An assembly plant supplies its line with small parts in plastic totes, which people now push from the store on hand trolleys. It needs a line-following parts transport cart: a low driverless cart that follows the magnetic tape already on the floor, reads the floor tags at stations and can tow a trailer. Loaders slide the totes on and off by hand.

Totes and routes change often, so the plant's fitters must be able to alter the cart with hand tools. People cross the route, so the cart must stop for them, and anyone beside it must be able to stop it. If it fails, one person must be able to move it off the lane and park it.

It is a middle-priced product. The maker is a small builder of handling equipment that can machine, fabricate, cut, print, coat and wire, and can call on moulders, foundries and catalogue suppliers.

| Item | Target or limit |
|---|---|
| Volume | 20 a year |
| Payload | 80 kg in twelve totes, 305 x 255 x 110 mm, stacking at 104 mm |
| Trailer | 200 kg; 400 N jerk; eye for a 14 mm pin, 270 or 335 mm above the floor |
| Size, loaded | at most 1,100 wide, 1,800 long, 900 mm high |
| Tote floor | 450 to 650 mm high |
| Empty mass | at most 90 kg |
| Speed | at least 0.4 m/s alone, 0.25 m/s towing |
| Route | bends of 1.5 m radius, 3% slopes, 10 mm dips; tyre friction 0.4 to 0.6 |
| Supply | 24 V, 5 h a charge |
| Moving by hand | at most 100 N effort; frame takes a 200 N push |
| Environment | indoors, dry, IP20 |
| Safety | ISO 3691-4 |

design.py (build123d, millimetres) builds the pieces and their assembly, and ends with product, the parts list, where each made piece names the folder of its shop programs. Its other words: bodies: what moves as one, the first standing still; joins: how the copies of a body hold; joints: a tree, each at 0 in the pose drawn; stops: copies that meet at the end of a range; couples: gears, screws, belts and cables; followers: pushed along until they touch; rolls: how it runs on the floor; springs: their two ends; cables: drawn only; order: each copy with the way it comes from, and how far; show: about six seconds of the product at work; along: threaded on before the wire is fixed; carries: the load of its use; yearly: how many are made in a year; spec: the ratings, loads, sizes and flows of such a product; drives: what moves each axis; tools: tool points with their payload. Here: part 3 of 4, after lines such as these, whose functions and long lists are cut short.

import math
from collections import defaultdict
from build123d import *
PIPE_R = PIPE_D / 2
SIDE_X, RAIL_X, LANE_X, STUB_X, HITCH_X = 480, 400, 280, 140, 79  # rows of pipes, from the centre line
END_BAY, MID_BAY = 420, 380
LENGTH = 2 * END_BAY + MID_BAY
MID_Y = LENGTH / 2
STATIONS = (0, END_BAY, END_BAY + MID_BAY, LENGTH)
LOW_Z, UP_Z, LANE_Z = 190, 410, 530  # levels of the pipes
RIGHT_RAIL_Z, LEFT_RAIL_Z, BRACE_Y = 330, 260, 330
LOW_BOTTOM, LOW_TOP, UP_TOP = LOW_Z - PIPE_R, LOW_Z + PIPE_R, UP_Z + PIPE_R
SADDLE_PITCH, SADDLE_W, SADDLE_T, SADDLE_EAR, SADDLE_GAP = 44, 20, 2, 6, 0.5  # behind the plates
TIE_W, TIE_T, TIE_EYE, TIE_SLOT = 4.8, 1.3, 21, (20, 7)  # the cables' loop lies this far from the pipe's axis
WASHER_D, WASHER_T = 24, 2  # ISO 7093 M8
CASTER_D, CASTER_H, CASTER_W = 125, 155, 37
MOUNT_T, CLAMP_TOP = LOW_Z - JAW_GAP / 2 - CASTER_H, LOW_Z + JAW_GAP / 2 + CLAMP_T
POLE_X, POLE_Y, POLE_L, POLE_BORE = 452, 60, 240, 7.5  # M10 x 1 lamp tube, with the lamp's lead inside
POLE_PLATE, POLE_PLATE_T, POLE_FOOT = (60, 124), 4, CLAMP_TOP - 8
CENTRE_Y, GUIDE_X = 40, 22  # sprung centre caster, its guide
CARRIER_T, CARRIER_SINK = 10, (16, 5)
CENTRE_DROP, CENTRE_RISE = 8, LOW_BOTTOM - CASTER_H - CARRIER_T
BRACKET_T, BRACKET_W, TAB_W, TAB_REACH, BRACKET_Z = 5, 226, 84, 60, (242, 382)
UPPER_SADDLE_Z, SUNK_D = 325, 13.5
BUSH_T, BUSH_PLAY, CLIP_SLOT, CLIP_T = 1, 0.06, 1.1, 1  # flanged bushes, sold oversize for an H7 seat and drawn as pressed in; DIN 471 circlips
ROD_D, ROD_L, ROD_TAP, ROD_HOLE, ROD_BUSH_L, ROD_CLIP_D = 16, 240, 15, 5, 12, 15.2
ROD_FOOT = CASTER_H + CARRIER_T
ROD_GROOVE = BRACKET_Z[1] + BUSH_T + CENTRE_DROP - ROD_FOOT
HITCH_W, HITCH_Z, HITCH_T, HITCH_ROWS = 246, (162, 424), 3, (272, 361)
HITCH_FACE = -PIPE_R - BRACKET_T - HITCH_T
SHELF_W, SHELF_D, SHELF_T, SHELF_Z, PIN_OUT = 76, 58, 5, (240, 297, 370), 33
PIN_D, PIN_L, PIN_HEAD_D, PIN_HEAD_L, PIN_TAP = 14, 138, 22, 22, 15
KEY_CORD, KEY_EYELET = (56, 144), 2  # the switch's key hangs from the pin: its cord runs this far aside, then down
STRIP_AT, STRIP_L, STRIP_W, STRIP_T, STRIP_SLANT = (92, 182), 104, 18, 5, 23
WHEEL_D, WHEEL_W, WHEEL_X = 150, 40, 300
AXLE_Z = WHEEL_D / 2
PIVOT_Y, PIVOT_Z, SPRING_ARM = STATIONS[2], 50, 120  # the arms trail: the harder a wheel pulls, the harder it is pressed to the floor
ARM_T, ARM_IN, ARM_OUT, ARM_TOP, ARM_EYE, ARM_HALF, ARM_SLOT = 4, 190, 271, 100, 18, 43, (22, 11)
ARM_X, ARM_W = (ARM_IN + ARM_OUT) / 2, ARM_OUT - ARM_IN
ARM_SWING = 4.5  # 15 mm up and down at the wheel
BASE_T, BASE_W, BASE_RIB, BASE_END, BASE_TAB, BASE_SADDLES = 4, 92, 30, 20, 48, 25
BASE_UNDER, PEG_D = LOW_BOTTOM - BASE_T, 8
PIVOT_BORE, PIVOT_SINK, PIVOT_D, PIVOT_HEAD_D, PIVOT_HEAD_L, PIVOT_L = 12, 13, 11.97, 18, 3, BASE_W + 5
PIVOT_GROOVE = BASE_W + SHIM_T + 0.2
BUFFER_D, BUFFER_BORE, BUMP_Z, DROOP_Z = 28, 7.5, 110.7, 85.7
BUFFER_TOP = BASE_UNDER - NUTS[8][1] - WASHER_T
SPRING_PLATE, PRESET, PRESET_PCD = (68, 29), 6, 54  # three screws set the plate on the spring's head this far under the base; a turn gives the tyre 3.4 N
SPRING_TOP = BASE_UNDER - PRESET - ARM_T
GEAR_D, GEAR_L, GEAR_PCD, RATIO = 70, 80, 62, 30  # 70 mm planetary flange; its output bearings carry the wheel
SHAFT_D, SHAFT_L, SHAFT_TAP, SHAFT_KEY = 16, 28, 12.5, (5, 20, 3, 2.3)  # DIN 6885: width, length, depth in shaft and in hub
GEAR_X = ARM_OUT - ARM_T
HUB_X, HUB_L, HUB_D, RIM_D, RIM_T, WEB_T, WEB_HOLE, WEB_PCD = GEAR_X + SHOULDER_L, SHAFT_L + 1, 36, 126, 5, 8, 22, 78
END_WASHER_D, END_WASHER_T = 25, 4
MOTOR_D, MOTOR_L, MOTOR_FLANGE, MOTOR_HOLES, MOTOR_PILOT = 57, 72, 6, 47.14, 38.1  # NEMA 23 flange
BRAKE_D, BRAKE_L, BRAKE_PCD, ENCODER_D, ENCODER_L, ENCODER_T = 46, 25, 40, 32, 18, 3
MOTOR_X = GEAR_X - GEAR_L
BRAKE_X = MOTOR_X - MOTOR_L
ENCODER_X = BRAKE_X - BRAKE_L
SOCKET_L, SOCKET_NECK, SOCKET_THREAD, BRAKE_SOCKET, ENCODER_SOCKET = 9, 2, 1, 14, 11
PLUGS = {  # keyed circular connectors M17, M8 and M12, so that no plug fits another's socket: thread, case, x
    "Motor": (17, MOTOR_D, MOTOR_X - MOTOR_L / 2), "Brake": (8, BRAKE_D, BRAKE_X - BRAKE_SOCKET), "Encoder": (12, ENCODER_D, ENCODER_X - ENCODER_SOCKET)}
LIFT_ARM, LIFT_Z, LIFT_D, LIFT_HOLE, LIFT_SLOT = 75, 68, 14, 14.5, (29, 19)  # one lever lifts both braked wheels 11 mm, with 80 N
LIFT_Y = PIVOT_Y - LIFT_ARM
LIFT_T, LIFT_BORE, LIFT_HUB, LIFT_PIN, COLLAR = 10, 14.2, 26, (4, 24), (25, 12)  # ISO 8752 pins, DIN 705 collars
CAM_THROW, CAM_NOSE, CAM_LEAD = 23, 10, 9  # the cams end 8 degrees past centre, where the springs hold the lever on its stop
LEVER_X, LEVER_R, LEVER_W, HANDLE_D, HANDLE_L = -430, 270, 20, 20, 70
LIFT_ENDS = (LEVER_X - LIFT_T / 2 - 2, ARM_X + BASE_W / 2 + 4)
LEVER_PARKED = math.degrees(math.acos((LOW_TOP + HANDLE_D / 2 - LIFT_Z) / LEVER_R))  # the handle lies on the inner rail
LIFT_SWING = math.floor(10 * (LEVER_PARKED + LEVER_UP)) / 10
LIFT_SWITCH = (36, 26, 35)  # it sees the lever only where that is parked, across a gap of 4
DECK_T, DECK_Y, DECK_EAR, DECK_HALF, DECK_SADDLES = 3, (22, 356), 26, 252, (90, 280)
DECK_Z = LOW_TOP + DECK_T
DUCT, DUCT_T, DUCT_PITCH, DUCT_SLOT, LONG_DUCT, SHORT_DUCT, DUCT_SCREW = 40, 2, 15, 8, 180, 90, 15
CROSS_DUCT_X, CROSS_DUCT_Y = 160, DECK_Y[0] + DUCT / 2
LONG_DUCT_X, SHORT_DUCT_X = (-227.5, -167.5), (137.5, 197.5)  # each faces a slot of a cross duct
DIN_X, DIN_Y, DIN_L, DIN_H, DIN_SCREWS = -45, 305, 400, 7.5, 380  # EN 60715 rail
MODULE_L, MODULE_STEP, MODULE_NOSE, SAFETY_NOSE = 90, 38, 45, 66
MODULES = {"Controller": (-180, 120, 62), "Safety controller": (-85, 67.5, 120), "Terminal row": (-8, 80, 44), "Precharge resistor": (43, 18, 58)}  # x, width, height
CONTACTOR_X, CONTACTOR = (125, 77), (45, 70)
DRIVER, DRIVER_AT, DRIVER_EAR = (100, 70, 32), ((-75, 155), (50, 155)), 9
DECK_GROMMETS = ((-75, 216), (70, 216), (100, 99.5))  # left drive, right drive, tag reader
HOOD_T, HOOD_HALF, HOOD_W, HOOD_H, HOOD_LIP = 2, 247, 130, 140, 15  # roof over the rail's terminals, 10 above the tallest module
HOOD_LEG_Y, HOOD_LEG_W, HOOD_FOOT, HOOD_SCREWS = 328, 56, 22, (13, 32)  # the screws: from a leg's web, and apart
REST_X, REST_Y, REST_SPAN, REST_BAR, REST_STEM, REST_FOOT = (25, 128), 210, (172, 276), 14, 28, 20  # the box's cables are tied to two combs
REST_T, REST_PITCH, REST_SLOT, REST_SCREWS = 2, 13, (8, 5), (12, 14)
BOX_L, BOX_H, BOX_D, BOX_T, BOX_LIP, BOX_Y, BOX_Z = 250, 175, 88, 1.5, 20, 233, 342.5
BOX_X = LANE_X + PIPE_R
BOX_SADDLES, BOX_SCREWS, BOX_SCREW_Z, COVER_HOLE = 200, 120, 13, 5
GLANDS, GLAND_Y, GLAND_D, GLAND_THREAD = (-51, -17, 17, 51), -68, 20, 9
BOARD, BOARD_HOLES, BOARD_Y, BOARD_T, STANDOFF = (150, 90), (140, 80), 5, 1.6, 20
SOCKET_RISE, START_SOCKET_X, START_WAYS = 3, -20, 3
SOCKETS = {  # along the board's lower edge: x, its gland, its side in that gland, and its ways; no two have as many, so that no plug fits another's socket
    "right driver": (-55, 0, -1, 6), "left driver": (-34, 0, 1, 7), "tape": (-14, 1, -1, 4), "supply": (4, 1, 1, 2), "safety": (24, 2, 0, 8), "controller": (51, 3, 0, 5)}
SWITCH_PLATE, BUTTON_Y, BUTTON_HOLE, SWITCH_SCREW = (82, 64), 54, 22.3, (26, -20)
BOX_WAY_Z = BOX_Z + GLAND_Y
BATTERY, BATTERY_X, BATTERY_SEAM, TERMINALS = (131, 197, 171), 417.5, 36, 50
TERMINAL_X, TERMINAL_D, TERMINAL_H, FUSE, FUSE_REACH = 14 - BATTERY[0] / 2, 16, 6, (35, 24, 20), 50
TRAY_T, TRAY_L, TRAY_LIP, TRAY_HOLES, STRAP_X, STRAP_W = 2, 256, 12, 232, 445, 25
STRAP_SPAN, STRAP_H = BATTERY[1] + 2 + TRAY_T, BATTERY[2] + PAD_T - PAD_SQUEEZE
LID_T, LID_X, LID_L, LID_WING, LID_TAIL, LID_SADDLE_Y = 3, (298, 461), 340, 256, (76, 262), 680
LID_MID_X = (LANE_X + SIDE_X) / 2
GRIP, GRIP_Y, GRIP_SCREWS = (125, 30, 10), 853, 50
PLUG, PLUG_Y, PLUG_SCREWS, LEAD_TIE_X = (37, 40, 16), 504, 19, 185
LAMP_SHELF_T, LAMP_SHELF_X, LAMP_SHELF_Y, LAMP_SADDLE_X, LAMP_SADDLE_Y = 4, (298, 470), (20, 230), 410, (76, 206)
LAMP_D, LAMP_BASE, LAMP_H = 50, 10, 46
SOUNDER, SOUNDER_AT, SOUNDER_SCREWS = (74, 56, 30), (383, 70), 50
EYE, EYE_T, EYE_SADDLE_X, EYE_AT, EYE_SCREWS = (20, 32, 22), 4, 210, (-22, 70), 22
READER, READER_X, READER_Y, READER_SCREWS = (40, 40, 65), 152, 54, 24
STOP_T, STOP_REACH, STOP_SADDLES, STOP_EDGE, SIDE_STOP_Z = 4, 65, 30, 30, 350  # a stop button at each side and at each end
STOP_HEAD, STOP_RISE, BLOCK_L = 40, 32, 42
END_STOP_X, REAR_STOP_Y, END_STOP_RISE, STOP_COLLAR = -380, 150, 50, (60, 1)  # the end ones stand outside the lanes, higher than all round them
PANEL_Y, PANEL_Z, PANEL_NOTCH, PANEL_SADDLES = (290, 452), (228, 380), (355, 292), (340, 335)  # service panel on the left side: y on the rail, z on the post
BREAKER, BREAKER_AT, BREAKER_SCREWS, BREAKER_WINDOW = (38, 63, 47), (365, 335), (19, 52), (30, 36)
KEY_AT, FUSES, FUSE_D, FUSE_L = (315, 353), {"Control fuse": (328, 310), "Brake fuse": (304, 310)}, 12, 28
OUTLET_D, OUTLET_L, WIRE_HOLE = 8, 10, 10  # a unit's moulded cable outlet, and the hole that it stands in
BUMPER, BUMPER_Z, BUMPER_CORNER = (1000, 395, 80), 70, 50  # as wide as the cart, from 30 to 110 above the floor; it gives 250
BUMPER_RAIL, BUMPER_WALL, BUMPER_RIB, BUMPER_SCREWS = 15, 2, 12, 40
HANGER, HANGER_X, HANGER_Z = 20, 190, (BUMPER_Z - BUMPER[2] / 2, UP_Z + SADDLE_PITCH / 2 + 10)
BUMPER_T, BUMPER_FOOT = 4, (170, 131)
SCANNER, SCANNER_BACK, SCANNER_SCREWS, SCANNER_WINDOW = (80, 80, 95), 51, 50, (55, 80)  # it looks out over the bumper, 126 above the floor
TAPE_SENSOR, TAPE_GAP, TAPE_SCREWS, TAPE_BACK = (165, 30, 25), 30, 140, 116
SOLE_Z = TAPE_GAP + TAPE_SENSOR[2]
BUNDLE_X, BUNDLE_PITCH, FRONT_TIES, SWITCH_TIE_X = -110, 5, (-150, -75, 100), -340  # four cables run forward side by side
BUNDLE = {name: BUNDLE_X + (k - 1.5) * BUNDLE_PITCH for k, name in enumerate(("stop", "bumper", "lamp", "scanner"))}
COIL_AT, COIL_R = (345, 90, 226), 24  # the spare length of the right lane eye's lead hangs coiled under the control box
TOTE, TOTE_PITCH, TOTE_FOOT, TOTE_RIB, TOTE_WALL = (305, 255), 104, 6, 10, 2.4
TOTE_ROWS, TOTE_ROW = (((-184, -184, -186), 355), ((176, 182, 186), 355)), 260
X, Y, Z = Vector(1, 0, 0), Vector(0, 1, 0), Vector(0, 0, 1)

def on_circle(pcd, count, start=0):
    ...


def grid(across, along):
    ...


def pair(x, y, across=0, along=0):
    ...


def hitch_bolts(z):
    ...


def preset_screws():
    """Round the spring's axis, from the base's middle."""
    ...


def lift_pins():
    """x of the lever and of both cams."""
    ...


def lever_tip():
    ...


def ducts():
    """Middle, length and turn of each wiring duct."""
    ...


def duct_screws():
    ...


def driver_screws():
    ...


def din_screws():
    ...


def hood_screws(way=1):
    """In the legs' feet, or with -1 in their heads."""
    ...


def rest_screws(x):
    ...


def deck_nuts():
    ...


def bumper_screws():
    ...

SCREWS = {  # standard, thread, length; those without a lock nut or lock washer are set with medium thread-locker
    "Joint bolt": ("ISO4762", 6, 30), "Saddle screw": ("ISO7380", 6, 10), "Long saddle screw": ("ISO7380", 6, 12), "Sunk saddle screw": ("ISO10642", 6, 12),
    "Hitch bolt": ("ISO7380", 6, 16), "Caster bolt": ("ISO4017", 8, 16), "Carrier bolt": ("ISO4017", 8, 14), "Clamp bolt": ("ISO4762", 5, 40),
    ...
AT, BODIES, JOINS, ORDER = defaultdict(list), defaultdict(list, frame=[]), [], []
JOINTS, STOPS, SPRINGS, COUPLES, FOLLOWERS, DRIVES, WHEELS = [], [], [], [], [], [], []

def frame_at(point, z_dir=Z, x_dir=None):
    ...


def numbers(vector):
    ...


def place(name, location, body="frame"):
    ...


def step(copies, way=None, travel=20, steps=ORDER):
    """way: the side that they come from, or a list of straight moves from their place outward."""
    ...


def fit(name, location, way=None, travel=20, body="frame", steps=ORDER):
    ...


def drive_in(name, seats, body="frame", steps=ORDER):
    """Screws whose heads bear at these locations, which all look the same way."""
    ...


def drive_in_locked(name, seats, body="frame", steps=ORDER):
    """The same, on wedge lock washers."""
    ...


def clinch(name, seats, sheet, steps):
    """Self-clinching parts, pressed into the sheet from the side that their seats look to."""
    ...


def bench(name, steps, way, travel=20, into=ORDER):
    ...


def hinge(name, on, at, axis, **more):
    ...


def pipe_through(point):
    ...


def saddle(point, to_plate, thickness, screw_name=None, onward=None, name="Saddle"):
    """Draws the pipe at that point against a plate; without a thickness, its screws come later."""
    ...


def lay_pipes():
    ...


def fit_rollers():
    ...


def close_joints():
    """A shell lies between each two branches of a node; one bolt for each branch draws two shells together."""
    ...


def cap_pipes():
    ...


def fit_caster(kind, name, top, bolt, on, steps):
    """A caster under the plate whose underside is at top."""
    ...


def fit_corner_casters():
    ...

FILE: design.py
def fit_hitch():
    steps, rods = [], pair(0, CENTRE_Y, across=2 * GUIDE_X)
    bracket = fit("Centre bracket", Location(), steps=steps)
    for z, way in zip(BRACKET_Z, (-Z, Z)):
        bushes = [place("Guide bush", frame_at((*p, z), way)) for p in rods]
        step(bushes, way, ROD_BUSH_L, steps)
        JOINS.extend([bush, bracket, "press"] for bush in bushes)
    for p, bush in zip(rods, bushes):  # the springs keep the lower bushes in, these rings the upper ones
        JOINS.append([fit("Bush ring", frame_at((*p, BRACKET_Z[1] - BRACKET_T), -Z), -Z, 8, steps=steps), bush, "press"])
    bench("centre bracket", steps, -Y, 90)
    for side in (-1, 1):
        saddle((side * HITCH_X, 0, UPPER_SADDLE_Z), -Y, BRACKET_T, "Sunk saddle screw")
        saddle((side * HITCH_X, 0, HITCH_ROWS[0]), -Y, 0)

    steps, lift = [], "centre lift"
    JOINTS.append({"name": lift, "type": "slide", "on": "frame", "moves": lift, "at": [GUIDE_X, CENTRE_Y, BRACKET_Z[0]], "axis": [0, 0, 1], "range": [-CENTRE_DROP, CENTRE_RISE]})
    carrier = fit("Centre carrier", Pos(0, CENTRE_Y, CASTER_H), body=lift, steps=steps)
    step([place("Guide rod", Pos(*p, ROD_FOOT), lift) for p in rods], Z, 10, steps)
    drive_in("Rod screw", [frame_at((*p, CASTER_H + CARRIER_SINK[1]), -Z) for p in rods], lift, steps)  # tightened once the rods slide freely
    springs = [place("Centre spring", Pos(*p, ROD_FOOT)) for p in rods]
    step(springs, Z, ROD_L + 2, steps)
    bench("centre guide", steps, -Z, ROD_L)
    clips = [place("Rod circlip", Pos(*p, ROD_FOOT + ROD_GROOVE), lift) for p in rods]
    step(clips, Z, 15)
    fit_caster("Centre", "centre", Vector(0, CENTRE_Y, CASTER_H), "Carrier bolt", lift, ORDER)
    SPRINGS.extend({"copy": copy, "from": [lift, [*p, ROD_FOOT]], "to": ["frame", [*p, BRACKET_Z[0] - BUSH_T]]} for copy, p in zip(springs, rods))
    STOPS.append({"joint": lift, "at": -CENTRE_DROP, "between": [clips[0], bushes[0]]})
    STOPS.append({"joint": lift, "at": CENTRE_RISE, "between": [carrier, pipe_through((0, 0, LOW_Z))[0]]})

    steps, face = [], frame_at((0, HITCH_FACE, 0), -Y)
    plate = fit("Hitch plate", face * Pos(0, 0, -HITCH_T), steps=steps)
    for z in SHELF_Z:  # MIG fillet welds
        JOINS.append([fit("Hitch shelf", Pos(0, HITCH_FACE, z), -Y, 20, steps=steps), plate, "weld"])
    JOINS.append([fit("Earth stud", face * Pos(*STRIP_AT, -HITCH_T), Y, 16, steps=steps), plate, "press"])
    bench("hitch", steps, -Y, 20)
    drive_in("Hitch bolt", [face * Pos(*p) for z in HITCH_ROWS for p in hitch_bolts(z)])
    for x, z in hitch_bolts(HITCH_ROWS[1]):
        fit("Hitch nut", frame_at((x, -PIPE_R, z), Y, Z), Y, 45)
    fit("Earth strip", face * Pos(*STRIP_AT) * Rot(0, 0, STRIP_SLANT), -Y)
    fit("Earth nut", face * Pos(*STRIP_AT, STRIP_T), -Y, 10)
    steps, seat = [], Vector(0, HITCH_FACE - PIN_OUT, SHELF_Z[-1] + SHELF_T)
    fit("Hitch pin", Location(seat), body="hitch pin", steps=steps)
    fit("Pin key", Location(seat + Z * PIN_HEAD_L), Z, 15, "hitch pin", steps)  # the eye bolt holds its eyelet down
    fit("Eye bolt", Location(seat + Z * (PIN_HEAD_L + KEY_EYELET)), Z, 15, "hitch pin", steps)
    bench("pin", steps, Z, PIN_L + 5)
    JOINTS.append({"name": "hitch pin", "type": "slide", "on": "frame", "moves": "hitch pin", "at": numbers(seat), "axis": [0, 0, 1], "range": [0, PIN_L + 5], "loose": True})


def fit_drive(hand, side):
    """The whole module is closed on the bench, upside down, and goes under the frame in one move."""
    arm, wheel, rotor, out = f"{hand} arm", f"{hand} wheel", f"{hand} rotor", X * side
    on_axle = lambda x: frame_at((side * x, MID_Y, AXLE_Z), out, Y * side)
    inward = lambda x: on_axle(x) * Rot(0, 180, 0)
    on_pivot = lambda x, way: frame_at((side * ARM_X + x, PIVOT_Y, PIVOT_Z), way, -Y)
    seat = lambda z: Pos(side * ARM_X, PIVOT_Y - SPRING_ARM, z)
    trailing = lambda y: Location((side * ARM_X, y, 0), (0, 0, 180))

    gearmotor = []
    gears = [place("Gearhead case", on_axle(GEAR_X), arm), place("Gearhead output", on_axle(GEAR_X), wheel), place("Gearhead input", on_axle(GEAR_X), rotor)]
    step(gears, steps=gearmotor)
    motor = [place("Motor case", on_axle(MOTOR_X), arm), place("Motor rotor", on_axle(MOTOR_X), rotor)]
    step(motor, -out, 25, gearmotor)
    drive_in("Motor screw", [inward(MOTOR_X - MOTOR_FLANGE) * Pos(*p) for p in grid(MOTOR_HOLES, MOTOR_HOLES)], arm, gearmotor)
    step([place("Brake body", inward(BRAKE_X), arm), disc := place("Brake disc", inward(BRAKE_X), rotor)], -out, 40, gearmotor)
    magnet = fit("Encoder magnet", inward(ENCODER_X - 3), -out, 12, rotor, gearmotor)
    fit("Encoder case", inward(ENCODER_X), -out, 15, arm, gearmotor)
    drive_in("Brake screw", [inward(ENCODER_X - ENCODER_T) * Pos(*p) for p in on_circle(BRAKE_PCD, 3, 270)], arm, gearmotor)
    JOINS.extend([[gears[2], motor[1], "clamp"], [magnet, motor[1], "glue"]])
    JOINS.append([disc, motor[1], "press"])  # its hub sits on a key, and the disc floats on the hub

    swing = []
    sheet = fit(f"{hand.title()} swing arm", trailing(PIVOT_Y), body=arm, steps=swing)
    JOINS.append([fit("Spring seat", seat(ARM_TOP), Z, 10, arm, swing), sheet, "weld"])  # three MIG tacks outside
    for way in (-X, X):
        JOINS.append([fit("Pivot bush", on_pivot(way.X * ARM_W / 2, way), way, 10, arm, swing), sheet, "press"])
    bench(f"{hand} gearmotor", gearmotor, -out, 45, swing)
    drive_in("Gearhead screw", [on_axle(ARM_OUT) * Pos(*p) for p in on_circle(GEAR_PCD, 4, 45)], arm, swing)
    step([place("Wheel hub", on_axle(HUB_X), wheel), tyre := place("Tyre", on_axle(WHEEL_X), wheel)], out, SHAFT_L + 4, swing)
    fit("Wheel washer", on_axle(HUB_X + HUB_L), out, 20, wheel, swing)
    drive_in_locked("Wheel bolt", [on_axle(HUB_X + HUB_L + END_WASHER_T)], wheel, swing)

    module = []
    beam = fit("Drive base", trailing(MID_Y), steps=module)
    for way in (-X, X):
        lug = on_pivot(way.X * (BASE_W - BASE_T) / 2 + BASE_T / 2, -X)
        JOINS.append([fit("Pivot lug", lug, way, 10, steps=module), beam, "weld"])  # MIG fillet welds
    bolt = drive_in_locked("Guide bolt", [seat(LOW_BOTTOM)], steps=module)[0]
    presets = [trailing(MID_Y) * Pos(*p, LOW_BOTTOM) for p in preset_screws()]  # set on the finished cart, with a scale under the tyre, and locked
    step([place("Preset nut", at) for at in presets], Z, 8, module)
    drive_in("Preset screw", [at * Pos(0, 0, SCREWS["Preset screw"][2] - BASE_T - PRESET) for at in presets], steps=module)
    over_the_bolt = SCREWS["Guide bolt"][2]
    fit("Guide nut", seat(BASE_UNDER) * Rot(180, 0, 0), -Z, over_the_bolt, steps=module)
    fit("Washer", seat(BUFFER_TOP), -Z, over_the_bolt, steps=module)
    buffer = fit("Buffer", seat(BUMP_Z), -Z, over_the_bolt, steps=module)
    JOINS.append([buffer, bolt, "press"])
    fit("Spring plate", seat(SPRING_TOP), -Z, over_the_bolt, steps=module)
    spring = fit("Arm spring", seat(ARM_TOP), -Z, over_the_bolt, steps=module)
    bench(f"{hand} swing arm", swing, -Z, 80, module)
    washer = fit("Washer", seat(DROOP_Z - WASHER_T), -Z, 55, steps=module)
    fit("Lock nut", seat(DROOP_Z - WASHER_T) * Rot(180, 0, 0), -Z, 55, steps=module)  # it starts with the presets backed off, and draws the spring down: the pin goes in unloaded
    pin = fit("Pivot pin", on_pivot(-BASE_W / 2, -X), -X, PIVOT_L + 2, steps=module)
    fit("Shim ring", on_pivot(BASE_W / 2, X), X, 7, steps=module)
    JOINS.append([fit("Pivot circlip", on_pivot(PIVOT_GROOVE + 0.05 - BASE_W / 2, X), X, 6, steps=module), pin, "snap"])
    bench(f"{hand} drive", module, -Z, 40)
    for x, y in grid(BASE_SADDLES, MID_BAY):
        saddle((side * ARM_X + x, MID_Y + y, LOW_Z), -Z, BASE_T)
    for unit, (_, case_d, x) in PLUGS.items():
        fit(f"{unit} plug", Pos(side * x, MID_Y, AXLE_Z + case_d / 2 + SOCKET_NECK), Z, 12, arm)

    hinge(arm, "frame", (side * ARM_X, PIVOT_Y, PIVOT_Z), -X, range=[-ARM_SWING, ARM_SWING])  # the wheel drops into dips of the floor
    hinge(wheel, arm, (side * (GEAR_X - 12), MID_Y, AXLE_Z), X)
    hinge(rotor, arm, (side * (MOTOR_X - MOTOR_L / 2), MID_Y, AXLE_Z), X)
    SPRINGS.append({"copy": spring, "from": [arm, numbers(seat(ARM_TOP).position)], "to": ["frame", numbers(seat(SPRING_TOP).position)]})
    STOPS.extend([{"joint": arm, "at": ARM_SWING, "between": [sheet, buffer]}, {"joint": arm, "at": -ARM_SWING, "between": [sheet, washer]}])
    COUPLES.append({"follows": rotor, "drive": wheel, "ratio": RATIO, "between": [gears[2], gears[1]], "unit": True})
    DRIVES.append({"joint": wheel, "by": motor, "rated": 8.6, "peak": 17, "speed": 600, "brake": True})  # 0.32 N m x 30 x 0.9, at 3000 rpm
    WHEELS.append([wheel, tyre])


def fit_wheel_lift():
    """Pulled up and forward from the left side, the lever lifts both braked wheels; the cart then rolls on its casters, and parks on the front ones' pedals."""
    body = "wheel lift"
    on_shaft = lambda x: frame_at((x, LIFT_Y, LIFT_Z), X) * Rot(0, 0, LEVER_PARKED + CAM_LEAD)
    cams = [place("Lift cam", on_shaft(x - LIFT_T / 2), body) for x in lift_pins()[1:]]
    collars = [place("Lift collar", on_shaft(side * (ARM_X - (BASE_W + COLLAR[1] + 1) / 2) - COLLAR[1] / 2), body) for side in (-1, 1)]
    step(cams + collars, -Z, 50)  # held in line while the shaft is pushed through
    shaft = fit("Lift shaft", on_shaft(0), -X, LIFT_ENDS[1] + SIDE_X + 40, body)
    steps = []
    lever = fit("Lift lever", on_shaft(LEVER_X - LIFT_T / 2), body=body, steps=steps)
    handle = fit("Lift handle", on_shaft(LEVER_X + LIFT_T / 2) * Pos(*lever_tip()), X, LIFT_T + 2, body, steps)
    bench("lift lever", steps, [X * -(LIFT_T + 4), Z * 180])
    for x, hub in zip(lift_pins(), (lever, *cams)):
        seat = on_shaft(x) * Rot(0, -90, 0) * Pos(0, 0, LIFT_PIN[1] / 2)
        pin = fit("Lift pin", seat, seat.z_axis.direction, LIFT_HUB + 2, body)
        JOINS.extend([[pin, shaft, "press"], [pin, hub, "press"]])
    JOINS.extend([collar, shaft, "clamp"] for collar in collars)
    hinge(body, "frame", (-ARM_X, LIFT_Y, LIFT_Z), -X, range=[0, LIFT_SWING])
    node = Vector(-SIDE_X, PIVOT_Y, LOW_Z)
    shell = next(f"{name}-{k}" for name in ("Inner corner shell", "Inner corner nut shell") for k, at in enumerate(AT[name], 1)
                 if at.position == node and (at * Pos(1, 1)).position.Y < node.Y)
    STOPS.append({"joint": body, "at": 0, "between": [handle, pipe_through((-RAIL_X, MID_Y, LOW_Z))[0]]})
    STOPS.append({"joint": body, "at": LIFT_SWING, "between": [lever, shell]})
    FOLLOWERS.extend({"joint": f"{hand} arm", "between": [f"{hand.title()} swing arm-1", cam], "pushed": True} for hand, cam in zip(("left", "right"), cams))


def lift_switch_at():
    """The middle of its foot, in line with the parked lever."""
    z = LOW_Z - READER_Y
    return Vector(PIPE_R - RAIL_X, LIFT_Y - (z - LIFT_Z) * math.tan(math.radians(LEVER_PARKED)), z)


def fit_lift_switch():
    """On a plate like the tag reader's. It stops the drives some 5 degrees into the lever's swing; the cams reach the arms after 28."""
    steps, foot = [], lift_switch_at()
    fit("Reader plate", frame_at(foot + Z * READER_Y, X, -Y), steps=steps)
    fit_device("Lift switch", frame_at(foot, -X), (READER_SCREWS, 0), EYE_T, steps)
    bench("lift switch", steps, X, 40)
    saddle((-RAIL_X, foot.Y, LOW_Z), X, EYE_T)


def fit_deck():
    steps = []
    deck = fit("Deck", Pos(0, 0, LOW_TOP), steps=steps)
    clinch("Clinch nut", [frame_at((*p, LOW_TOP), -Z) for p in deck_nuts()], deck, steps)
    step([place("Grommet", Pos(*p, DECK_Z)) for p in DECK_GROMMETS], Z, 10, steps)
    rail = fit("DIN rail", Pos(DIN_X, DIN_Y, DECK_Z), Z, steps=steps)
    drive_in("Deck screw", [Pos(*p, DECK_Z + 1) for p in din_screws()], steps=steps)
    modules = [*((name, x) for name, (x, *_) in MODULES.items()), *(("Contactor", x) for x in CONTACTOR_X)]
    clipped = [place(name, Pos(x, DIN_Y, DECK_Z + DIN_H)) for name, x in modules]
    tallest = "Safety controller-1"  # it goes on once the deck is in the frame
    step([copy for copy in clipped if copy != tallest], Z, 10, steps)
    JOINS.extend([copy, rail, "clamp"] for copy in clipped)  # each hooks on and latches by its own sprung clip
    step([place("Motor driver", Pos(*p, DECK_Z)) for p in DRIVER_AT], Z, 10, steps)
    runs = [("Long" if length == LONG_DUCT else "Short", Location((*at, DECK_Z), (0, 0, turn))) for at, length, turn in ducts()]
    troughs = [fit(f"{size} duct", location, Z, steps=steps) for size, location in runs]
    drive_in("Deck screw", [Pos(*p, DECK_Z + DUCT_T) for p in duct_screws() + driver_screws()], steps=steps)
    step([place("Cable rest", Pos(x, 0, DECK_Z)) for x in REST_X], Z, 20, steps)
    drive_in("Deck screw", [Pos(*p, DECK_Z + REST_T) for x in REST_X for p in rest_screws(x)], steps=steps)
    for (size, location), trough in zip(runs, troughs):
        JOINS.append([fit(f"{size} duct lid", location, Z, 10, steps=steps), trough, "clamp"])  # it snaps over the fingers' hooks
    bench("deck", steps, [Z * 90, X * -900])
    for side in (-1, 1):
        for y in DECK_SADDLES:
            saddle((side * LANE_X, y, LOW_Z), Z, DECK_T)
    step([tallest], Z, 10)


def fit_hood():
    for hand, side in (("left", -1), ("right", 1)):
        steps = []
        leg = fit("Hood leg", Location((side * HOOD_HALF, HOOD_LEG_Y, DECK_Z), (0, 0, 90 - 90 * side)), steps=steps)
        clinch("Clinch nut", [frame_at((x, y, DECK_Z + HOOD_H - 2 * HOOD_T), -Z) for x, y in hood_screws(-1) if x * side > 0], leg, steps)
        bench(f"{hand} hood leg", steps, [Z * 75, X * side * -20, Z * 330])
    drive_in("Deck screw", [Pos(*p, DECK_Z + HOOD_T) for p in hood_screws()])
    fit("Rail hood", Pos(0, 0, DECK_Z), [Z * 16, Y * -85, X * -900])
    drive_in("Deck screw", [Pos(*p, DECK_Z + HOOD_H) for p in hood_screws(-1)])


def fit_control_box():
    steps, wall = [], frame_at((BOX_X, BOX_Y, BOX_Z), X)
    box = fit("Control box", wall, steps=steps)
    posts = [wall * Pos(x, y + BOARD_Y) for x, y in grid(*BOARD_HOLES)]
    standoffs = [place("Standoff", post) for post in posts]
    step(standoffs, -X, STANDOFF + 2, steps)
    JOINS.extend([standoff, box, "press"] for standoff in standoffs)
    end = frame_at((BOX_X + BOX_D / 2, BOX_Y - BOX_L / 2, BOX_Z + BUTTON_Y), -Y)
    lips = [[frame_at((BOX_X + BOX_SCREW_Z, BOX_Y + x, BOX_Z + side * BOX_H / 2), Z * side) for x, _ in pair(0, 0, across=BOX_SCREWS)] for side in (-1, 1)]
    for screws in (*lips, [end * Pos(*SWITCH_SCREW, BOX_T)]):
        clinch("Clinch nut", [seat * Pos(0, 0, -2 * BOX_T) * Rot(180, 0, 0) for seat in screws], box, steps)
    step([place("Gland", wall * Pos(x, GLAND_Y) * Rot(180, 0, 0)) for x in GLANDS], -X, 10, steps)
    step([place("Gland nut", wall * Pos(x, GLAND_Y, BOX_T)) for x in GLANDS], X, 10, steps)
    fit("Steering board", wall * Pos(0, BOARD_Y, STANDOFF), X, 90, steps=steps)
    drive_in("Board screw", [post * Pos(0, 0, STANDOFF + BOARD_T) for post in posts], steps=steps)
    fit("Switch plate", end, -Y, steps=steps)
    drive_in("Box screw", [end * Pos(*SWITCH_SCREW, BOX_T)], steps=steps)
    bench("control box", steps, [X * (BOX_D - 4.5), Z * 200])  # down outside the lane guide, as its cover
    for _, y in pair(0, BOX_Y, along=BOX_SADDLES):
        saddle((LANE_X, y, RIGHT_RAIL_Z), X, BOX_T)
        saddle((LANE_X, y, UP_Z), X, BOX_T, name="Half saddle")
    fit("Start button", end * Pos(0, 0, BOX_T), -Y, 15)
    fit("Contact block", end * Pos(0, 0, -BOX_T), Y, 12)
    fit("Control box cover", wall, [X * (BOX_D - 4.5), Z * 200])
    for screws in lips:
        drive_in("Box screw", screws)


def fit_device(name, seat, screws, thickness, steps=ORDER):
    """A unit on a plate, screwed from the plate's other side."""
    copy = fit(name, seat, seat.z_axis.direction, OUTLET_L + 2, steps=steps)
    drive_in("Device screw", [seat * Pos(*p, -thickness) * Rot(180, 0, 0) for p in pair(0, 0, *screws)], steps=steps)
    return copy


def fit_lamps():
    top = UP_TOP + LAMP_SHELF_T
    for name, turn in (("Rear lamp shelf", Location()), ("Front lamp shelf", Location((0, LENGTH, 0), (0, 0, 180)))):
        pole = lambda z: turn * Pos(-POLE_X, POLE_Y, z)
        fit("Lamp pole", pole(POLE_FOOT), Z, 14)
        fit("Pole nut", pole(CLAMP_TOP) * Rot(180, 0, 0), -Z, 45)
        fit("Pole nut", pole(CLAMP_TOP + POLE_PLATE_T), Z, POLE_L)
        fit("Pole nut", pole(UP_TOP) * Rot(180, 0, 0), Z, 30)
        if name == "Rear lamp shelf":
            steps = []
            fit(name, Pos(0, 0, UP_TOP), steps=steps)
            fit_device("Sounder", Pos(-SOUNDER_AT[0], SOUNDER_AT[1], top), (SOUNDER_SCREWS, 0), LAMP_SHELF_T, steps)
            collar = Pos(END_STOP_X, REAR_STOP_Y, top)
            fit("Stop collar", collar, Z, 5, steps=steps)
            fit_switch("End stop button", collar * Pos(0, 0, STOP_COLLAR[1]), steps, LAMP_SHELF_T + STOP_COLLAR[1])
            bench("sounder shelf", steps, Z, 30)
        else:
            fit(name, turn * Pos(0, 0, UP_TOP), Z, 30)
        for point in ((-LAMP_SADDLE_X, 0, UP_Z), *((-LANE_X, y, UP_Z) for y in LAMP_SADDLE_Y)):
            saddle((turn * Pos(*point)).position, Z, LAMP_SHELF_T, onward=turn.x_axis.direction * -300 if point[1] else None)
        step([place("Lamp base", pole(top)), place("Lamp lens", pole(top + LAMP_BASE))], Z, 20)

def fit_sensors():
    for side in (-1, 1):
        steps, x, under = [], side * EYE_SADDLE_X, UP_Z - PIPE_R
        fit("Eye plate", Pos(x, 0, under - EYE_T), steps=steps)
        seat = Pos(x + EYE_AT[0], EYE_AT[1], under)
        step([place("Lane eye", seat), place("Lane eye light", seat * frame_at((0, -EYE[1] / 2, EYE[2] - 8), -Y))], Z, 10, steps)
        drive_in("Device screw", [seat * Pos(*p, -EYE_T) * Rot(180, 0, 0) for p in pair(0, 0, along=EYE_SCREWS)], steps=steps)
        bench(f"lane eye {side + 2}", steps, -Z, 30)
        saddle((x, 0, UP_Z), -Z, EYE_T)
    steps, under = [], LOW_Z - PIPE_R - EYE_T
    fit("Reader plate", Pos(READER_X, 0, under), steps=steps)
    fit_device("Tag reader", frame_at((READER_X, READER_Y, under), -Z), (READER_SCREWS, 0), EYE_T, steps)
    bench("tag reader", steps, -Z, 20)
    saddle((READER_X, 0, LOW_Z), -Z, EYE_T)


def fit_switch(name, seat, steps, thickness=STOP_T, block="Contact block"):
    """A 22 mm operator on a plate, drawn down by its contact block's ring."""
    fit(name, seat, seat.z_axis.direction, 15, steps=steps)
    fit(block, seat * Pos(0, 0, -thickness), -seat.z_axis.direction, 12, steps=steps)


def fit_stops():
    """The side ones lie inside their posts, flush with the frame; the front one stands on its corner. The rear one comes with its lamp shelf."""
    places = {  # pipe, the side of it that the plate lies on, the way that the button faces, the way from the pipe to the button
        "left": ("Stop button", (-SIDE_X, STATIONS[2], SIDE_STOP_Z), X, -X, Y), "right": ("Stop button", (SIDE_X, STATIONS[2], SIDE_STOP_Z), -X, X, Y),
        "front": ("End stop button", (END_STOP_X, LENGTH, UP_Z), Z, Z, -Y)}
    for name, (operator, point, to_plate, facing, toward) in places.items():
        steps, along = [], toward.cross(facing)
        middle = frame_at(Vector(point) + to_plate * (PIPE_R + STOP_T / 2), facing, along)
        fit("Stop plate", middle * Pos(0, 0, -STOP_T / 2), steps=steps)
        fit_switch(operator, middle * Pos(0, STOP_REACH, STOP_T / 2), steps)
        bench(f"{name} stop", steps, to_plate, 45)
        for side in (-1, 1):
            saddle(Vector(point) + along * side * STOP_SADDLES / 2, to_plate, STOP_T)


def fit_service_panel():
    """Breaker, key switch and both fuses are seen and worked from the left side, with nothing to take off."""
    steps, outside, (on_rail, on_post) = [], PIPE_R - SIDE_X, PANEL_SADDLES
    face = lambda at: frame_at((outside, *at), -X, -Y)
    fit("Service panel", frame_at((outside, 0, 0), X), steps=steps)
    fit("Breaker", face(BREAKER_AT) * Pos(0, 0, -STOP_T), X, 30, steps=steps)
    drive_in("Socket screw", [face(BREAKER_AT) * Pos(*p) for p in grid(*BREAKER_SCREWS)], steps=steps)
    fit_switch("Key switch", face(KEY_AT), steps, block="Key contact block")
    for name, at in FUSES.items():
        fit(name, face(at), -X, FUSE_L + 2, steps=steps)
        fit("Fuse nut", face(at) * Pos(0, 0, -STOP_T) * Rot(180, 0, 0), X, FUSE_L, steps=steps)
    bench("service panel", steps, X, 40)
    saddle((-SIDE_X, on_rail, LEFT_RAIL_Z), X, STOP_T)
    saddle((-SIDE_X, STATIONS[1], on_post), X, STOP_T)


def fit_front():
    steps, face = [], LENGTH - PIPE_R
    back = face - HANGER
    step([place("Bumper rail", Pos(0, face, BUMPER_Z)), place("Safety bumper", Pos(0, face, BUMPER_Z))], steps=steps)
    step([place("Bumper hanger", Pos(side * HANGER_X, face - HANGER / 2, 0)) for side in (-1, 1)], -Y, 10, steps)
    fit("Bumper plate", Pos(0, back, 0), -Y, 10, steps=steps)
    drive_in("Bumper screw", [frame_at((x, back - BUMPER_T, z), -Y) for x, z in bumper_screws()], steps=steps)
    fit_device("Obstacle sensor", Pos(0, back - SCANNER_BACK, SOLE_Z + BUMPER_T), (SCANNER_SCREWS, 0), BUMPER_T, steps)
    fit_device("Tape sensor", frame_at((0, back - TAPE_BACK, SOLE_Z), -Z), (TAPE_SCREWS, 0), BUMPER_T, steps)
    bench("bumper", steps, -Z, HANGER_Z[1] - LOW_BOTTOM + 20)
    for side in (-1, 1):
        for z in (LOW_Z, UP_Z):
            saddle((side * HANGER_X, LENGTH, z), -Y, HANGER, "Hanger screw")


def tie_cables():
    def tie(name, point, way):
        held, along = pipe_through(point)
        copy = place(name, frame_at(point, way, along))
        JOINS.append([copy, held, "tie"])
        ORDER.append({"put": [copy], "in_place": "tied"})

    (left, _), (right, _), _ = DECK_GROMMETS
    for x, y in ((BUNDLE_X, STATIONS[1]), (BUNDLE_X, STATIONS[2]), (SWITCH_TIE_X, STATIONS[1])):
        tie("Cross tie", (x, y, LOW_Z), Z)
    for x, y in ((left, STATIONS[1]), (right, STATIONS[1]), (right, STATIONS[2])):
        tie("Cross tie", (x, y, LOW_Z), -Z)
    for x in FRONT_TIES:
        tie("Cable tie", (x, LENGTH, LOW_Z), -Y)
    for x, y in grid(2 * LEAD_TIE_X, MID_BAY):
        tie("Cable tie", (x, MID_Y + y, UP_Z), Y)


def fit_battery():
    """To change it: pull the plug, undo the strap's two screws, lift it over the tray's lip and draw it out sideways."""
    floor, from_the_side = LOW_TOP + TRAY_T, [Z * (TRAY_LIP - TRAY_T + 1), X * 200]
    steps, feet = [], pair(STRAP_X, MID_Y, along=TRAY_HOLES)
    tray = fit("Battery tray", Pos(BATTERY_X, MID_Y, LOW_TOP), steps=steps)
    clinch("Strap nut", [frame_at((*p, LOW_TOP), -Z) for p in feet], tray, steps)
    bench("battery tray", steps, Z, 20)
    for _, y in feet:
        saddle((RAIL_X, y, LOW_Z), Z, 0)
        step([place("Saddle screw", Pos(*p, floor)) for p in pair(RAIL_X, y, across=SADDLE_PITCH)], [Z * 30, X * 200])  # under the lane guide
    steps = []
    battery = fit("Battery", Pos(BATTERY_X, MID_Y, floor), steps=steps)
    JOINS.append([fit("Battery fuse", Pos(BATTERY_X + TERMINAL_X, MID_Y - TERMINALS / 2, floor + BATTERY[2]), Z, 25, steps=steps), battery, "clamp"])
    bench("battery", steps, from_the_side)
    steps = []
    strap = fit("Battery strap", Pos(STRAP_X, MID_Y, floor), steps=steps)
    pad = fit("Strap pad", Pos(STRAP_X, MID_Y, floor + STRAP_H), -Z, 10, steps=steps)
    JOINS.extend([[pad, strap, "glue"], [battery, tray, "rests"]])  # between the tray's lips and the strap's legs; the pad presses it down
    bench("battery strap", steps, from_the_side)
    drive_in("Saddle screw", [Pos(*p, floor + TRAY_T) for p in feet])
    steps, top = [], UP_TOP + LID_T
    fit("Battery lid", Pos(0, MID_Y, UP_TOP), steps=steps)
    fit_device("Lid grip", Pos(LID_MID_X, GRIP_Y, top), (GRIP_SCREWS, 0), LID_T, steps)
    step([place("Battery socket", Pos(LANE_X, PLUG_Y, top)), place("Battery plug", Location((LANE_X, PLUG_Y + PLUG[1], top), (0, 0, 180)))], Z, 10, steps)
    drive_in("Socket screw", [frame_at((*p, UP_TOP), -Z) for p in pair(LANE_X, PLUG_Y, across=PLUG_SCREWS)], steps=steps)
    bench("battery lid", steps, Z, 30)
    saddle((LANE_X, LID_SADDLE_Y, UP_Z), Z, LID_T)
    saddle((LID_MID_X, STATIONS[2], UP_Z), Z, LID_T)


def load_totes():
    spots = [(x, y + k * TOTE_ROW) for row, y in TOTE_ROWS for k, x in enumerate(row)]
    lower = [place("Tote", Pos(*p, LANE_Z + PIPE_R)) for p in spots]
    upper = [place("Tote", Pos(*p, LANE_Z + PIPE_R + TOTE_PITCH)) for p in spots]
    for (x, y), below, above in zip(spots, lower, upper):
        JOINS.extend([below, pipe_through((math.copysign(rail, x), y, LANE_Z))[0], "rests"] for rail in (STUB_X, LANE_X))
        JOINS.append([above, below, "rests"])
    step(lower, Z, 30)
    step(upper, Z, 30)


lay_pipes()
fit_rollers()
close_joints()
cap_pipes()
fit_corner_casters()
fit_drive("left", -1)
fit_drive("right", 1)
fit_wheel_lift()
fit_lift_switch()
fit_sensors()
fit_stops()
fit_deck()
fit_service_panel()
fit_hitch()
fit_control_box()
fit_hood()
fit_front()
fit_lamps()
fit_battery()
tie_cables()
load_totes()

# ---------------------------------------------------------------- cables
# Rails, all from the 24 V 20 Ah battery, through the 30 A fuse on its plus post, its 50 A connector and the service panel's 20 A two-pole breaker (4 mm2):
#   drive 24 V, 12 A at rated torque, 23 A for a second at a start: two contactors in series, terminal row, the two motor drivers (2.5 mm2), and nothing else.
#     The first closes on the 22 ohm resistor that lies across the second (1.1 A, too little to turn a braked wheel); the second follows 0.4 s later
#   control 24 V, 1.4 A, behind the panel's 3 A fuse and the key switch: controller, safety controller, contactor coils, steering board, sensors, lamps, sounder
#   brake 24 V, 0.6 A, taken ahead of the contactors, so that the motors can't feed it: the panel's 1 A fuse, a safe output, a relay output of the
#     controller, both coils; a varistor across them lets them drop in 20 ms
#   5 V: the steering board's converter feeds its processor, the safety controller feeds both encoders
# What reaches what:
#   left and right motor (5.5 A, 11 A peak)    its driver (10 A, 15 A peak), by a hybrid cable and M17 plug: three phases at 14 A, five Hall cores
#   left and right brake (0.3 A)               the terminal row, by its own cable and M8 plug
#   left and right encoder (3.2 kHz at most)   the speed monitor, by an M12 plug, and from there the board's interrupt inputs; the monitor checks
#                                              each against its driver's Hall pulses
#   tape sensor                                the board's divided inputs, which read "no tape" with the lead off; the board gives each driver its
#                                              speed, direction and enable
#   four stop buttons, bumper, lift switch     the safety controller's latching channel: it drops both contactors and the brakes' coils. Overspeed
#                                              does the same. Only the start button, wired straight to its reset, clears it
#   both contactors' mirror contacts           its feedback input: neither closes again unless both have opened
#   the scanner's protective field             a channel of its own, with the same stop; 2 s after the field is clear the cart sounds and goes on
#   the scanner's field sets                   chosen by the safety controller, from the wheels' speeds and their difference
#   the scanner's warning field                the controller, which takes "fast" away; without that signal the board holds 0.2 m/s
#   key switch (off, towing, alone)            the safety controller's speed limit, on two contacts
#   lane eyes, tag reader; lamps, sounder      the controller's inputs; its outputs; it gives the board run, fast and alone, and reads ready, all at 24 V
# Pulling and stopping, at a floor friction of 0.4 (0.6):
#   Driving loads each tyre from 244 to 272 (289) N, and both pull 218 (347) N, or 199 (317) in a 10 mm dip. The laden cart with a 200 kg trailer, 366 kg,
#     needs 182 to start at 0.3 m/s2 and 180 to climb 3 %. Braking leaves each tyre 221 (210) N, and both hold 176 (253).
#   The empty cart, 80 kg, keeps 38 N or more on each corner caster at rest, 18 in the hardest stop and 11 as it starts the trailer.
#   Alone it runs at 0.5 m/s, and the faster wheel trips at 0.55; towing, at 0.3 and 0.33. From those, with 0.05 s of delay, the laden cart stops in
#     170 (127) and the train in 130 (95); 3 % downhill in 185 (134) and 158 (109). The bumper gives 250.
#   The scanner stands 466 behind the nose. Its fields are laid out for the train at 0.55 m/s downhill: 460 with 0.12 s of delay, and 10 % and 100 more.
#     Straight ahead, 1200 long and 650 to each side; in a bend, down to a radius of 1500, 1000 to the inside; under 0.22 m/s, to draw up at a station, 695 by 550.
# A cable is drawn as one line for all its cores, without ferrules and ring terminals
CABLES = []
BEND = 3.3  # radius of a cable's bends, in diameters
REAR, FRONT = DIN_Y - MODULE_L / 2, DIN_Y + MODULE_L / 2  # the faces of the rail's modules that take the wires
SHOULDER_Y, SHOULDER_Z = REAR + 8, DECK_Z + DIN_H + MODULE_STEP
HIGH, MIDDLE, LOW = SHOULDER_Z - 7, SHOULDER_Z - 16, SHOULDER_Z - 29
NOSE_Y, UPPER = DIN_Y - SAFETY_NOSE / 2, SHOULDER_Z + 40  # the safety controller's upper tiers of terminals
PLC_X, SAFETY_X, ROW_X, PRECHARGE_X = (x for x, *_ in MODULES.values())
PANEL_BACK = PIPE_R + STOP_T - SIDE_X
DRIVER_FACE, DRIVER_Z = DRIVER_AT[0][1] + DRIVER[1] / 2, DECK_Z + 22
BELLY_Z, BUNDLE_Z = LOW_Z - TIE_EYE, LOW_Z + TIE_EYE
BEHIND = LENGTH - TIE_EYE  # where cables are tied along a front cross pipe


def wire(d, *corners, finish="black rubber", arm=None):
    """A cable from corner to corner, each rounded; near the axle it moves with that arm."""
    points = [Vector(p) for p in corners]
    ways = [(b - a).normalized() for a, b in zip(points, points[1:])]
    through = [(points[0], ways[0])]
    for corner, before, after in zip(points[1:], ways, ways[1:]):
        back = BEND * d * math.tan(math.radians(before.get_angle(after)) / 2)
        for point, way in ((corner - before * back, before), (corner + after * back, after)):
            if (point - through[-1][0]).length > 1 and (point - points[-1]).length > 1:
                through.append((point, way))
    through.append((points[-1], ways[-1]))
    CABLES.append({"d": d, "finish": finish, "through": [[arm if arm and p.Y > MID_Y - 70 else "frame", numbers(p), numbers(way)] for p, way in through]})


def jumper(face, z, start, end, out=14, finish="black rubber"):
    """From one terminal of the rail's modules to another."""
    y = face + math.copysign(out, face - DIN_Y)
    wire(3.6, (start, face, z), (start, y, z), (end, y, z), (end, face, z), finish=finish)


def from_board(socket):
    """From a socket down and out of the box by its gland."""
    along, gland, side, _ = SOCKETS[socket]
    x, lane = BOX_X + STANDOFF + BOARD_T + SOCKET_RISE, BOX_Y + GLANDS[gland] + 3.5 * side
    return [(x, BOX_Y + along, BOX_Z + BOARD_Y - BOARD[1] / 2), (x, lane, BOX_WAY_Z), (DECK_HALF - 20, lane, BOX_WAY_Z)]


def forward(name, x):
    """From a terminal into the bundle that runs forward over the cross pipes."""
    return [(x, FRONT, LOW + 4), (x, FRONT + 18, LOW + 4), (BUNDLE[name], STATIONS[1] - 18, BUNDLE_Z)]


def wire_power():
    post_x, post_z, plug_z = BATTERY_X + TERMINAL_X, LOW_TOP + TRAY_T + BATTERY[2] + TERMINAL_H / 2, UP_TOP + LID_T + PLUG[2] / 2
    rise, back, out, tied = LANE_X - 55, PLUG_Y + 1.5 * PLUG[1], PLUG_Y - PLUG[1] / 2, STATIONS[1] + TIE_EYE
    (first, second), terminals = CONTACTOR_X, PANEL_BACK + BREAKER[2]

    def to_breaker(lead):
        """Four leads lie one under another along the upper cross pipe: plus and minus to the breaker, plus and minus from it."""
        x, z = terminals + 54 + 12 * lead, UP_Z + (1.5 - lead) * BUNDLE_PITCH
        y, level = BREAKER_AT[0] + (9, -9)[lead % 2], BREAKER_AT[1] + (15, -15)[lead // 2]
        return z, [(x, tied, z), (x, tied, level), (x, y, level), (terminals, y, level)]

    for lead, (pole, reach, end, finish) in enumerate(((-1, FUSE_REACH, first + 14, "red rubber"), (1, TERMINAL_D / 2, ROW_X + 17, "black rubber"))):
        y, x, turn = MID_Y + pole * TERMINALS / 2, LANE_X + pole * 8, out - 24 - pole * 6
        wire(5, (post_x - reach, y, post_z), (rise, y, post_z), (rise, y, plug_z), (x, y, plug_z), (x, back, plug_z), finish=finish)
        z, run = to_breaker(lead)
        wire(5, (x, out, plug_z), (x, turn, plug_z), (LEAD_TIE_X + 30, tied, z), *run, finish=finish)
        z, run = to_breaker(lead + 2)
        wire(5, (end, FRONT, HIGH), (end, tied, HIGH), (end, tied, z), *run, finish=finish)
    jumper(REAR, HIGH, first - 10, second + 10, finish="red rubber")
    jumper(FRONT, HIGH, second - 14, ROW_X + 31, finish="red rubber")
    jumper(REAR, MIDDLE, second + 14, PRECHARGE_X, finish="red rubber")  # the resistor lies across the second contactor
    jumper(FRONT, MIDDLE, PRECHARGE_X - 5, second - 10, finish="red rubber")
    for x in (ROW_X - 30, ROW_X + 24):
        wire(6, (x, REAR, LOW), (x, DRIVER_FACE, LOW))
    jumper(FRONT, MIDDLE, ROW_X - 23, PLC_X + 34, 30)
    jumper(FRONT, HIGH, ROW_X - 36, SAFETY_X + 14)
    jumper(FRONT, LOW - 6, SAFETY_X + 28, second)  # each contactor's coil has an output of its own
    jumper(FRONT, LOW - 6, SAFETY_X + 21, first, 19)
    jumper(REAR, LOW - 6, SAFETY_X + 28, second - 14)  # both mirror contacts in series, and back
    jumper(REAR, LOW - 6, second + 10, first - 10)
    jumper(REAR, HIGH, SAFETY_X - 18, PLC_X + 41)  # the stop circuit's state, the start, the key's position and the warning field
    jumper(REAR, LOW - 6, SAFETY_X - 18, PLC_X + 48, finish="red rubber")  # the brakes' supply: safety controller, controller, and on to the row
    jumper(FRONT, HIGH, PLC_X + 26, ROW_X - 16, 22, "red rubber")
    x, lane = ROW_X - 10, REAR - 17
    wire(4, *from_board("supply"), (DECK_HALF - 70, lane, BOX_WAY_Z), (x, lane, BOX_WAY_Z), (x, lane, HIGH), (x, REAR, HIGH))


def wire_panel():
    """From the breaker's plus to both fuses, from the control fuse to the key, and from key and brake fuse to the rail."""
    holders, block, terminals = PANEL_BACK - STOP_T + FUSE_L, PANEL_BACK + BLOCK_L, PANEL_BACK + BREAKER[2]
    (control, brake), (y, z), feed, out = FUSES.values(), KEY_AT, (BREAKER_AT[0] - 15, BREAKER_AT[1] - 24), terminals + 10

    def bridge(start, end, turn):
        wire(2.5, start, (turn, *start[1:]), (turn, *end[1:]), end, finish="red rubber")

    bridge((terminals, *feed), (holders, control[0] + 2, control[1]), out)
    bridge((holders, control[0] - 1, control[1] - 2), (holders, brake[0] + 2, brake[1]), out)
    bridge((holders, control[0] - 1, control[1] + 2), (block, y + 10, z - 14), out)
    for start, lane, level, x in (((block, y, z + 10), NOSE_Y - 18, UPPER + 30, SAFETY_X - 10), ((holders, brake[0] - 2, brake[1]), NOSE_Y - 18, UPPER + 10, SAFETY_X - 25)):
        wire(4, start, (out + 20, *start[1:]), (-LANE_X - 20, lane, level), (x, lane, level), (x, NOSE_Y, level))
    lane, level, x = REAR - 15, UPPER + 20, ROW_X - 23
    wire(4, (block, y - 10, z - 10), (out + 20, y - 10, z - 10), (-LANE_X - 20, lane, level), (x, lane, level), (x, lane, HIGH), (x, REAR, HIGH))


def wire_drives():
    def loop(x, side, unit):
        """Through the tie under the cross pipe, then in a slack bight down into a plug."""
        d, case_d, plug_x = PLUGS[unit]
        plug, plug_x = AXLE_Z + case_d / 2 + SOCKET_NECK + 2 * d, side * plug_x
        return [(x, STATIONS[1] - 40, BELLY_Z), (x, STATIONS[1] + 25, BELLY_Z), ((x + plug_x) / 2, MID_Y - 115, plug),
                (plug_x, MID_Y - 55, plug + 30), (plug_x, MID_Y, plug + 30), (plug_x, MID_Y, plug)]

    for hand, side, (x, y), (driver_x, _) in zip(("left", "right"), (-1, 1), DECK_GROMMETS, DRIVER_AT):
        arm, terminal = f"{hand} arm", ROW_X + side * 30
        wire(6, (x, DRIVER_FACE, DRIVER_Z), (x, y - 3, DRIVER_Z), (x, y - 3, BELLY_Z - 14), (x + side * 12, DIN_Y, BELLY_Z - 8),
             *loop(x + side * 6.5, side, "Motor"), finish="orange rubber", arm=arm)
        tap, level = (x + 3, UPPER) if side < 0 else (SAFETY_X + 27, UPPER + 10)
        across = [(tap, y + 3, level)] if side > 0 else []
        wire(5, (tap, NOSE_Y, level), *across, (x + 3, y + 3, level), (x + 3, y + 3, BELLY_Z), *loop(x - side * 2, side, "Encoder"), finish="grey rubber", arm=arm)
        wire(3, (terminal, FRONT, LOW + 4), (terminal, FRONT + 22, LOW + 4), *loop(x + side * 2, side, "Brake"), arm=arm)
        run, face = from_board(f"{hand} driver"), driver_x + DRIVER[0] / 2
        lane = run[-1][1]
        wire(4, *run[:-1], (face + 15, lane, BOX_WAY_Z), (face + 15, lane, DRIVER_Z), (face, lane, DRIVER_Z), finish="grey rubber")
    wire(3, (SAFETY_X - 10, DRIVER_FACE, DRIVER_Z), (SAFETY_X - 10, REAR, DRIVER_Z))  # each driver's Hall pulses
    start, end, lane = ROW_X + 16, SAFETY_X + 27, REAR - 26
    wire(3, (start, DRIVER_FACE, DRIVER_Z), (start, lane, DRIVER_Z), (end, lane, DRIVER_Z), (end, REAR, DRIVER_Z))
    x, y, tied_z, turn = DECK_GROMMETS[1][0] - 3, DECK_GROMMETS[1][1] + 3, LOW_Z - 1.5 * BUNDLE_PITCH, FRONT_TIES[2] + 40
    back, z, lane = LENGTH - PIPE_R - HANGER - TAPE_BACK - TAPE_SENSOR[1] / 2, TAPE_GAP + TAPE_SENSOR[2] / 2, x - 3.5
    wire(4, *from_board("tape"), (x, y - 8, BOX_WAY_Z), (x, y, BOX_WAY_Z - 25), (x, y, BELLY_Z), (lane, DIN_Y, BELLY_Z), (lane, STATIONS[1] - 40, BELLY_Z),
         (lane, BEHIND - 60, BELLY_Z), (lane, BEHIND, tied_z), (turn, BEHIND, tied_z), (turn, back - 40, z + 100), (x, back - 40, z), (x, back, z), finish="grey rubber")


def wire_stops():
    """The rear button and the lift switch have leads of their own; the right and the front button are looped in at the left one."""
    lane, level, y = REAR - 30, UPPER + 20, REAR_STOP_Y - 12
    wire(4, (SAFETY_X - 27, REAR, LOW), (SAFETY_X - 27, lane, LOW), (SAFETY_X - 27, lane, level), (END_STOP_X + 5, y, level), (END_STOP_X + 5, y, UP_TOP - BLOCK_L))
    x, y, lane, low = SIDE_X - PIPE_R - STOP_T - BLOCK_L, STATIONS[2] + STOP_REACH, BUNDLE["stop"], SIDE_STOP_Z - 5
    block = lambda side, z, y=y: [(side * x, y, z), (side * (x - 35), y, z)]
    wire(4, *forward("stop", SAFETY_X - 25), (lane, STATIONS[2] + 25, BUNDLE_Z), (lane - 50, y, BUNDLE_Z + 20), *block(-1, low)[::-1])
    half = [*block(-1, SIDE_STOP_Z + 5), (-LANE_X - 40, y, UP_Z - 35), (-LEAD_TIE_X - 30, STATIONS[2] + TIE_EYE, UP_Z)]
    wire(4, *half, *[(-x, y, z) for x, y, z in reversed(half)])
    front = (END_STOP_X - 5, LENGTH - STOP_REACH)
    wire(4, *block(-1, low, y + 12), (*front, low), (*front, UP_TOP - BLOCK_L))
    (x, y, z), level = lift_switch_at() - X * 10, SHOULDER_Z + 25
    wire(4, (x, y - LIFT_SWITCH[0] / 2, z), (x, y - 60, z), (SWITCH_TIE_X, STATIONS[1] + 110, z + 10), (SWITCH_TIE_X, STATIONS[1] + 70, BUNDLE_Z),
         (SWITCH_TIE_X, FRONT + 35, BUNDLE_Z), (-LANE_X, FRONT + 35, level), (SAFETY_X - 25, FRONT + 35, level), (SAFETY_X - 25, 2 * DIN_Y - NOSE_Y, level))


def wire_signals():
    run, x, level = from_board("safety"), SAFETY_X + 20, UPPER - 8
    lane = run[-1][1]
    wire(6, *run[:-1], (ROW_X + 10, lane, BOX_WAY_Z), (ROW_X - 10, lane, level), (x, lane, level), (x, NOSE_Y, level), finish="grey rubber")
    x = PLC_X + 49
    wire(6, *from_board("controller"), (CONTACTOR_X[0] + 50, SHOULDER_Y, BOX_WAY_Z), (x, SHOULDER_Y, BOX_WAY_Z), (x, SHOULDER_Y, SHOULDER_Z), finish="grey rubber")
    block, socket, top = (BOX_X + BOX_D / 2, BOX_Y - BOX_L / 2 + BOX_T + BLOCK_L, BOX_Z + BUTTON_Y + 14), from_board("tape")[0][0], BOX_Z + BOARD_Y + BOARD[1] / 2
    wire(3, block, (block[0], block[1] + 25, block[2]), (socket, BOX_Y + START_SOCKET_X, block[2]), (socket, BOX_Y + START_SOCKET_X, top))

    def along_the_front(name, x, rise, end):
        lane, z = BUNDLE[name], LOW_Z + rise * BUNDLE_PITCH
        return [*forward(name, x), (lane, BEHIND - 110, BUNDLE_Z), (lane, BEHIND - 40, z), (lane, BEHIND, z), (end, BEHIND, z)]

    def up_the_pole(x, y, outward, z):
        """From beside the caster's clamp, down between the rails and up inside the pole."""
        low = POLE_FOOT - 15
        return [(x, y + outward * 30, z), (x, y + outward * 30, low), (x, y, low), (x, y, POLE_FOOT + POLE_L)]

    face, beside = LENGTH - PIPE_R, HANGER / 2 + 4 - HANGER_X  # the bumper's lead comes down in a hanger's shadow, outside the scanner's field
    wire(4, *along_the_front("bumper", SAFETY_X - 19, 0, beside), (beside, BEHIND - 6, LOW_Z - 60), (beside, BEHIND - 6, BUMPER_Z),
         (beside, face + BUMPER_RAIL - BUMPER_WALL, BUMPER_Z))
    rear, z = face - HANGER - SCANNER_BACK - SCANNER[1] / 2, SOLE_Z + BUMPER_T + 25
    wire(5, *along_the_front("scanner", SAFETY_X - 12, 1.5, 0), (0, rear - 25, LOW_Z), (0, rear - 25, z), (0, rear, z), finish="grey rubber")
    wire(4, *along_the_front("lamp", PLC_X + 56, -0.5, FRONT_TIES[-1] + 30), (HANGER_X - 25, face - 50, LOW), (LANE_X + 50, face - 50, LOW),
         *up_the_pole(POLE_X, LENGTH - POLE_Y, 1, LOW))

    def through_ducts(x, z):
        return [(x, REAR, z), (x, CROSS_DUCT_Y, z)]

    (outer, inner), (x, y) = LONG_DUCT_X, SOUNDER_AT
    wire(4, *through_ducts(outer, LOW), *up_the_pole(-POLE_X, POLE_Y, -1, LOW))
    wire(4, *through_ducts(outer, LOW + 6), (-LANE_X - 30, CROSS_DUCT_Y, LOW + 6), (-x, y, LOW + 6), (-x, y, UP_TOP + LAMP_SHELF_T - OUTLET_L))

    def to_eye(side, y, z):
        """Up beside the lane post from that place."""
        x, face, eye_z, post = side * EYE_SADDLE_X + EYE_AT[0], EYE_AT[1] + EYE[1] / 2, UP_Z - PIPE_R + EYE[2] / 2, side * (LANE_X - 20)
        return [(post, y, z), (post, y, eye_z - 32), (x, face + 30, eye_z - 32), (x, face + 30, eye_z), (x, face, eye_z)]

    def over_the_drivers(start, y, x):
        return [(start, SHOULDER_Y, SHOULDER_Z), (start, SHOULDER_Y, BOX_WAY_Z), (start, y, BOX_WAY_Z), (x, y, BOX_WAY_Z), (x, y - 32, MIDDLE)]

    wire(4, *through_ducts(inner, MIDDLE), *to_eye(-1, CROSS_DUCT_Y, MIDDLE))
    coil = [Vector(COIL_AT) + Vector(x, k / 2, z) for k, (x, z) in enumerate(on_circle(2 * COIL_R, 12, 270) * 2)][:19]  # a turn and a half
    wire(4, *over_the_drivers(PLC_X + 26, DRIVER_FACE + 16, SHORT_DUCT_X[1]), (SHORT_DUCT_X[1], CROSS_DUCT_Y, MIDDLE), (LANE_X, CROSS_DUCT_Y, MIDDLE),
         (LANE_X + 40, CROSS_DUCT_Y + 20, coil[0].Z + 10), *coil, *to_eye(1, coil[-1].Y, coil[-1].Z), finish="grey rubber")
    x, y = DECK_GROMMETS[2]
    z = LOW_Z - PIPE_R - EYE_T - READER[2] / 2
    wire(4, *over_the_drivers(PLC_X + 19, DRIVER_FACE + 10, SHORT_DUCT_X[0]), (SHORT_DUCT_X[0], y, MIDDLE), (x, y, MIDDLE), (x, y, z), (READER_X, y, z),
         (READER_X, READER_Y + READER[1] / 2, z))
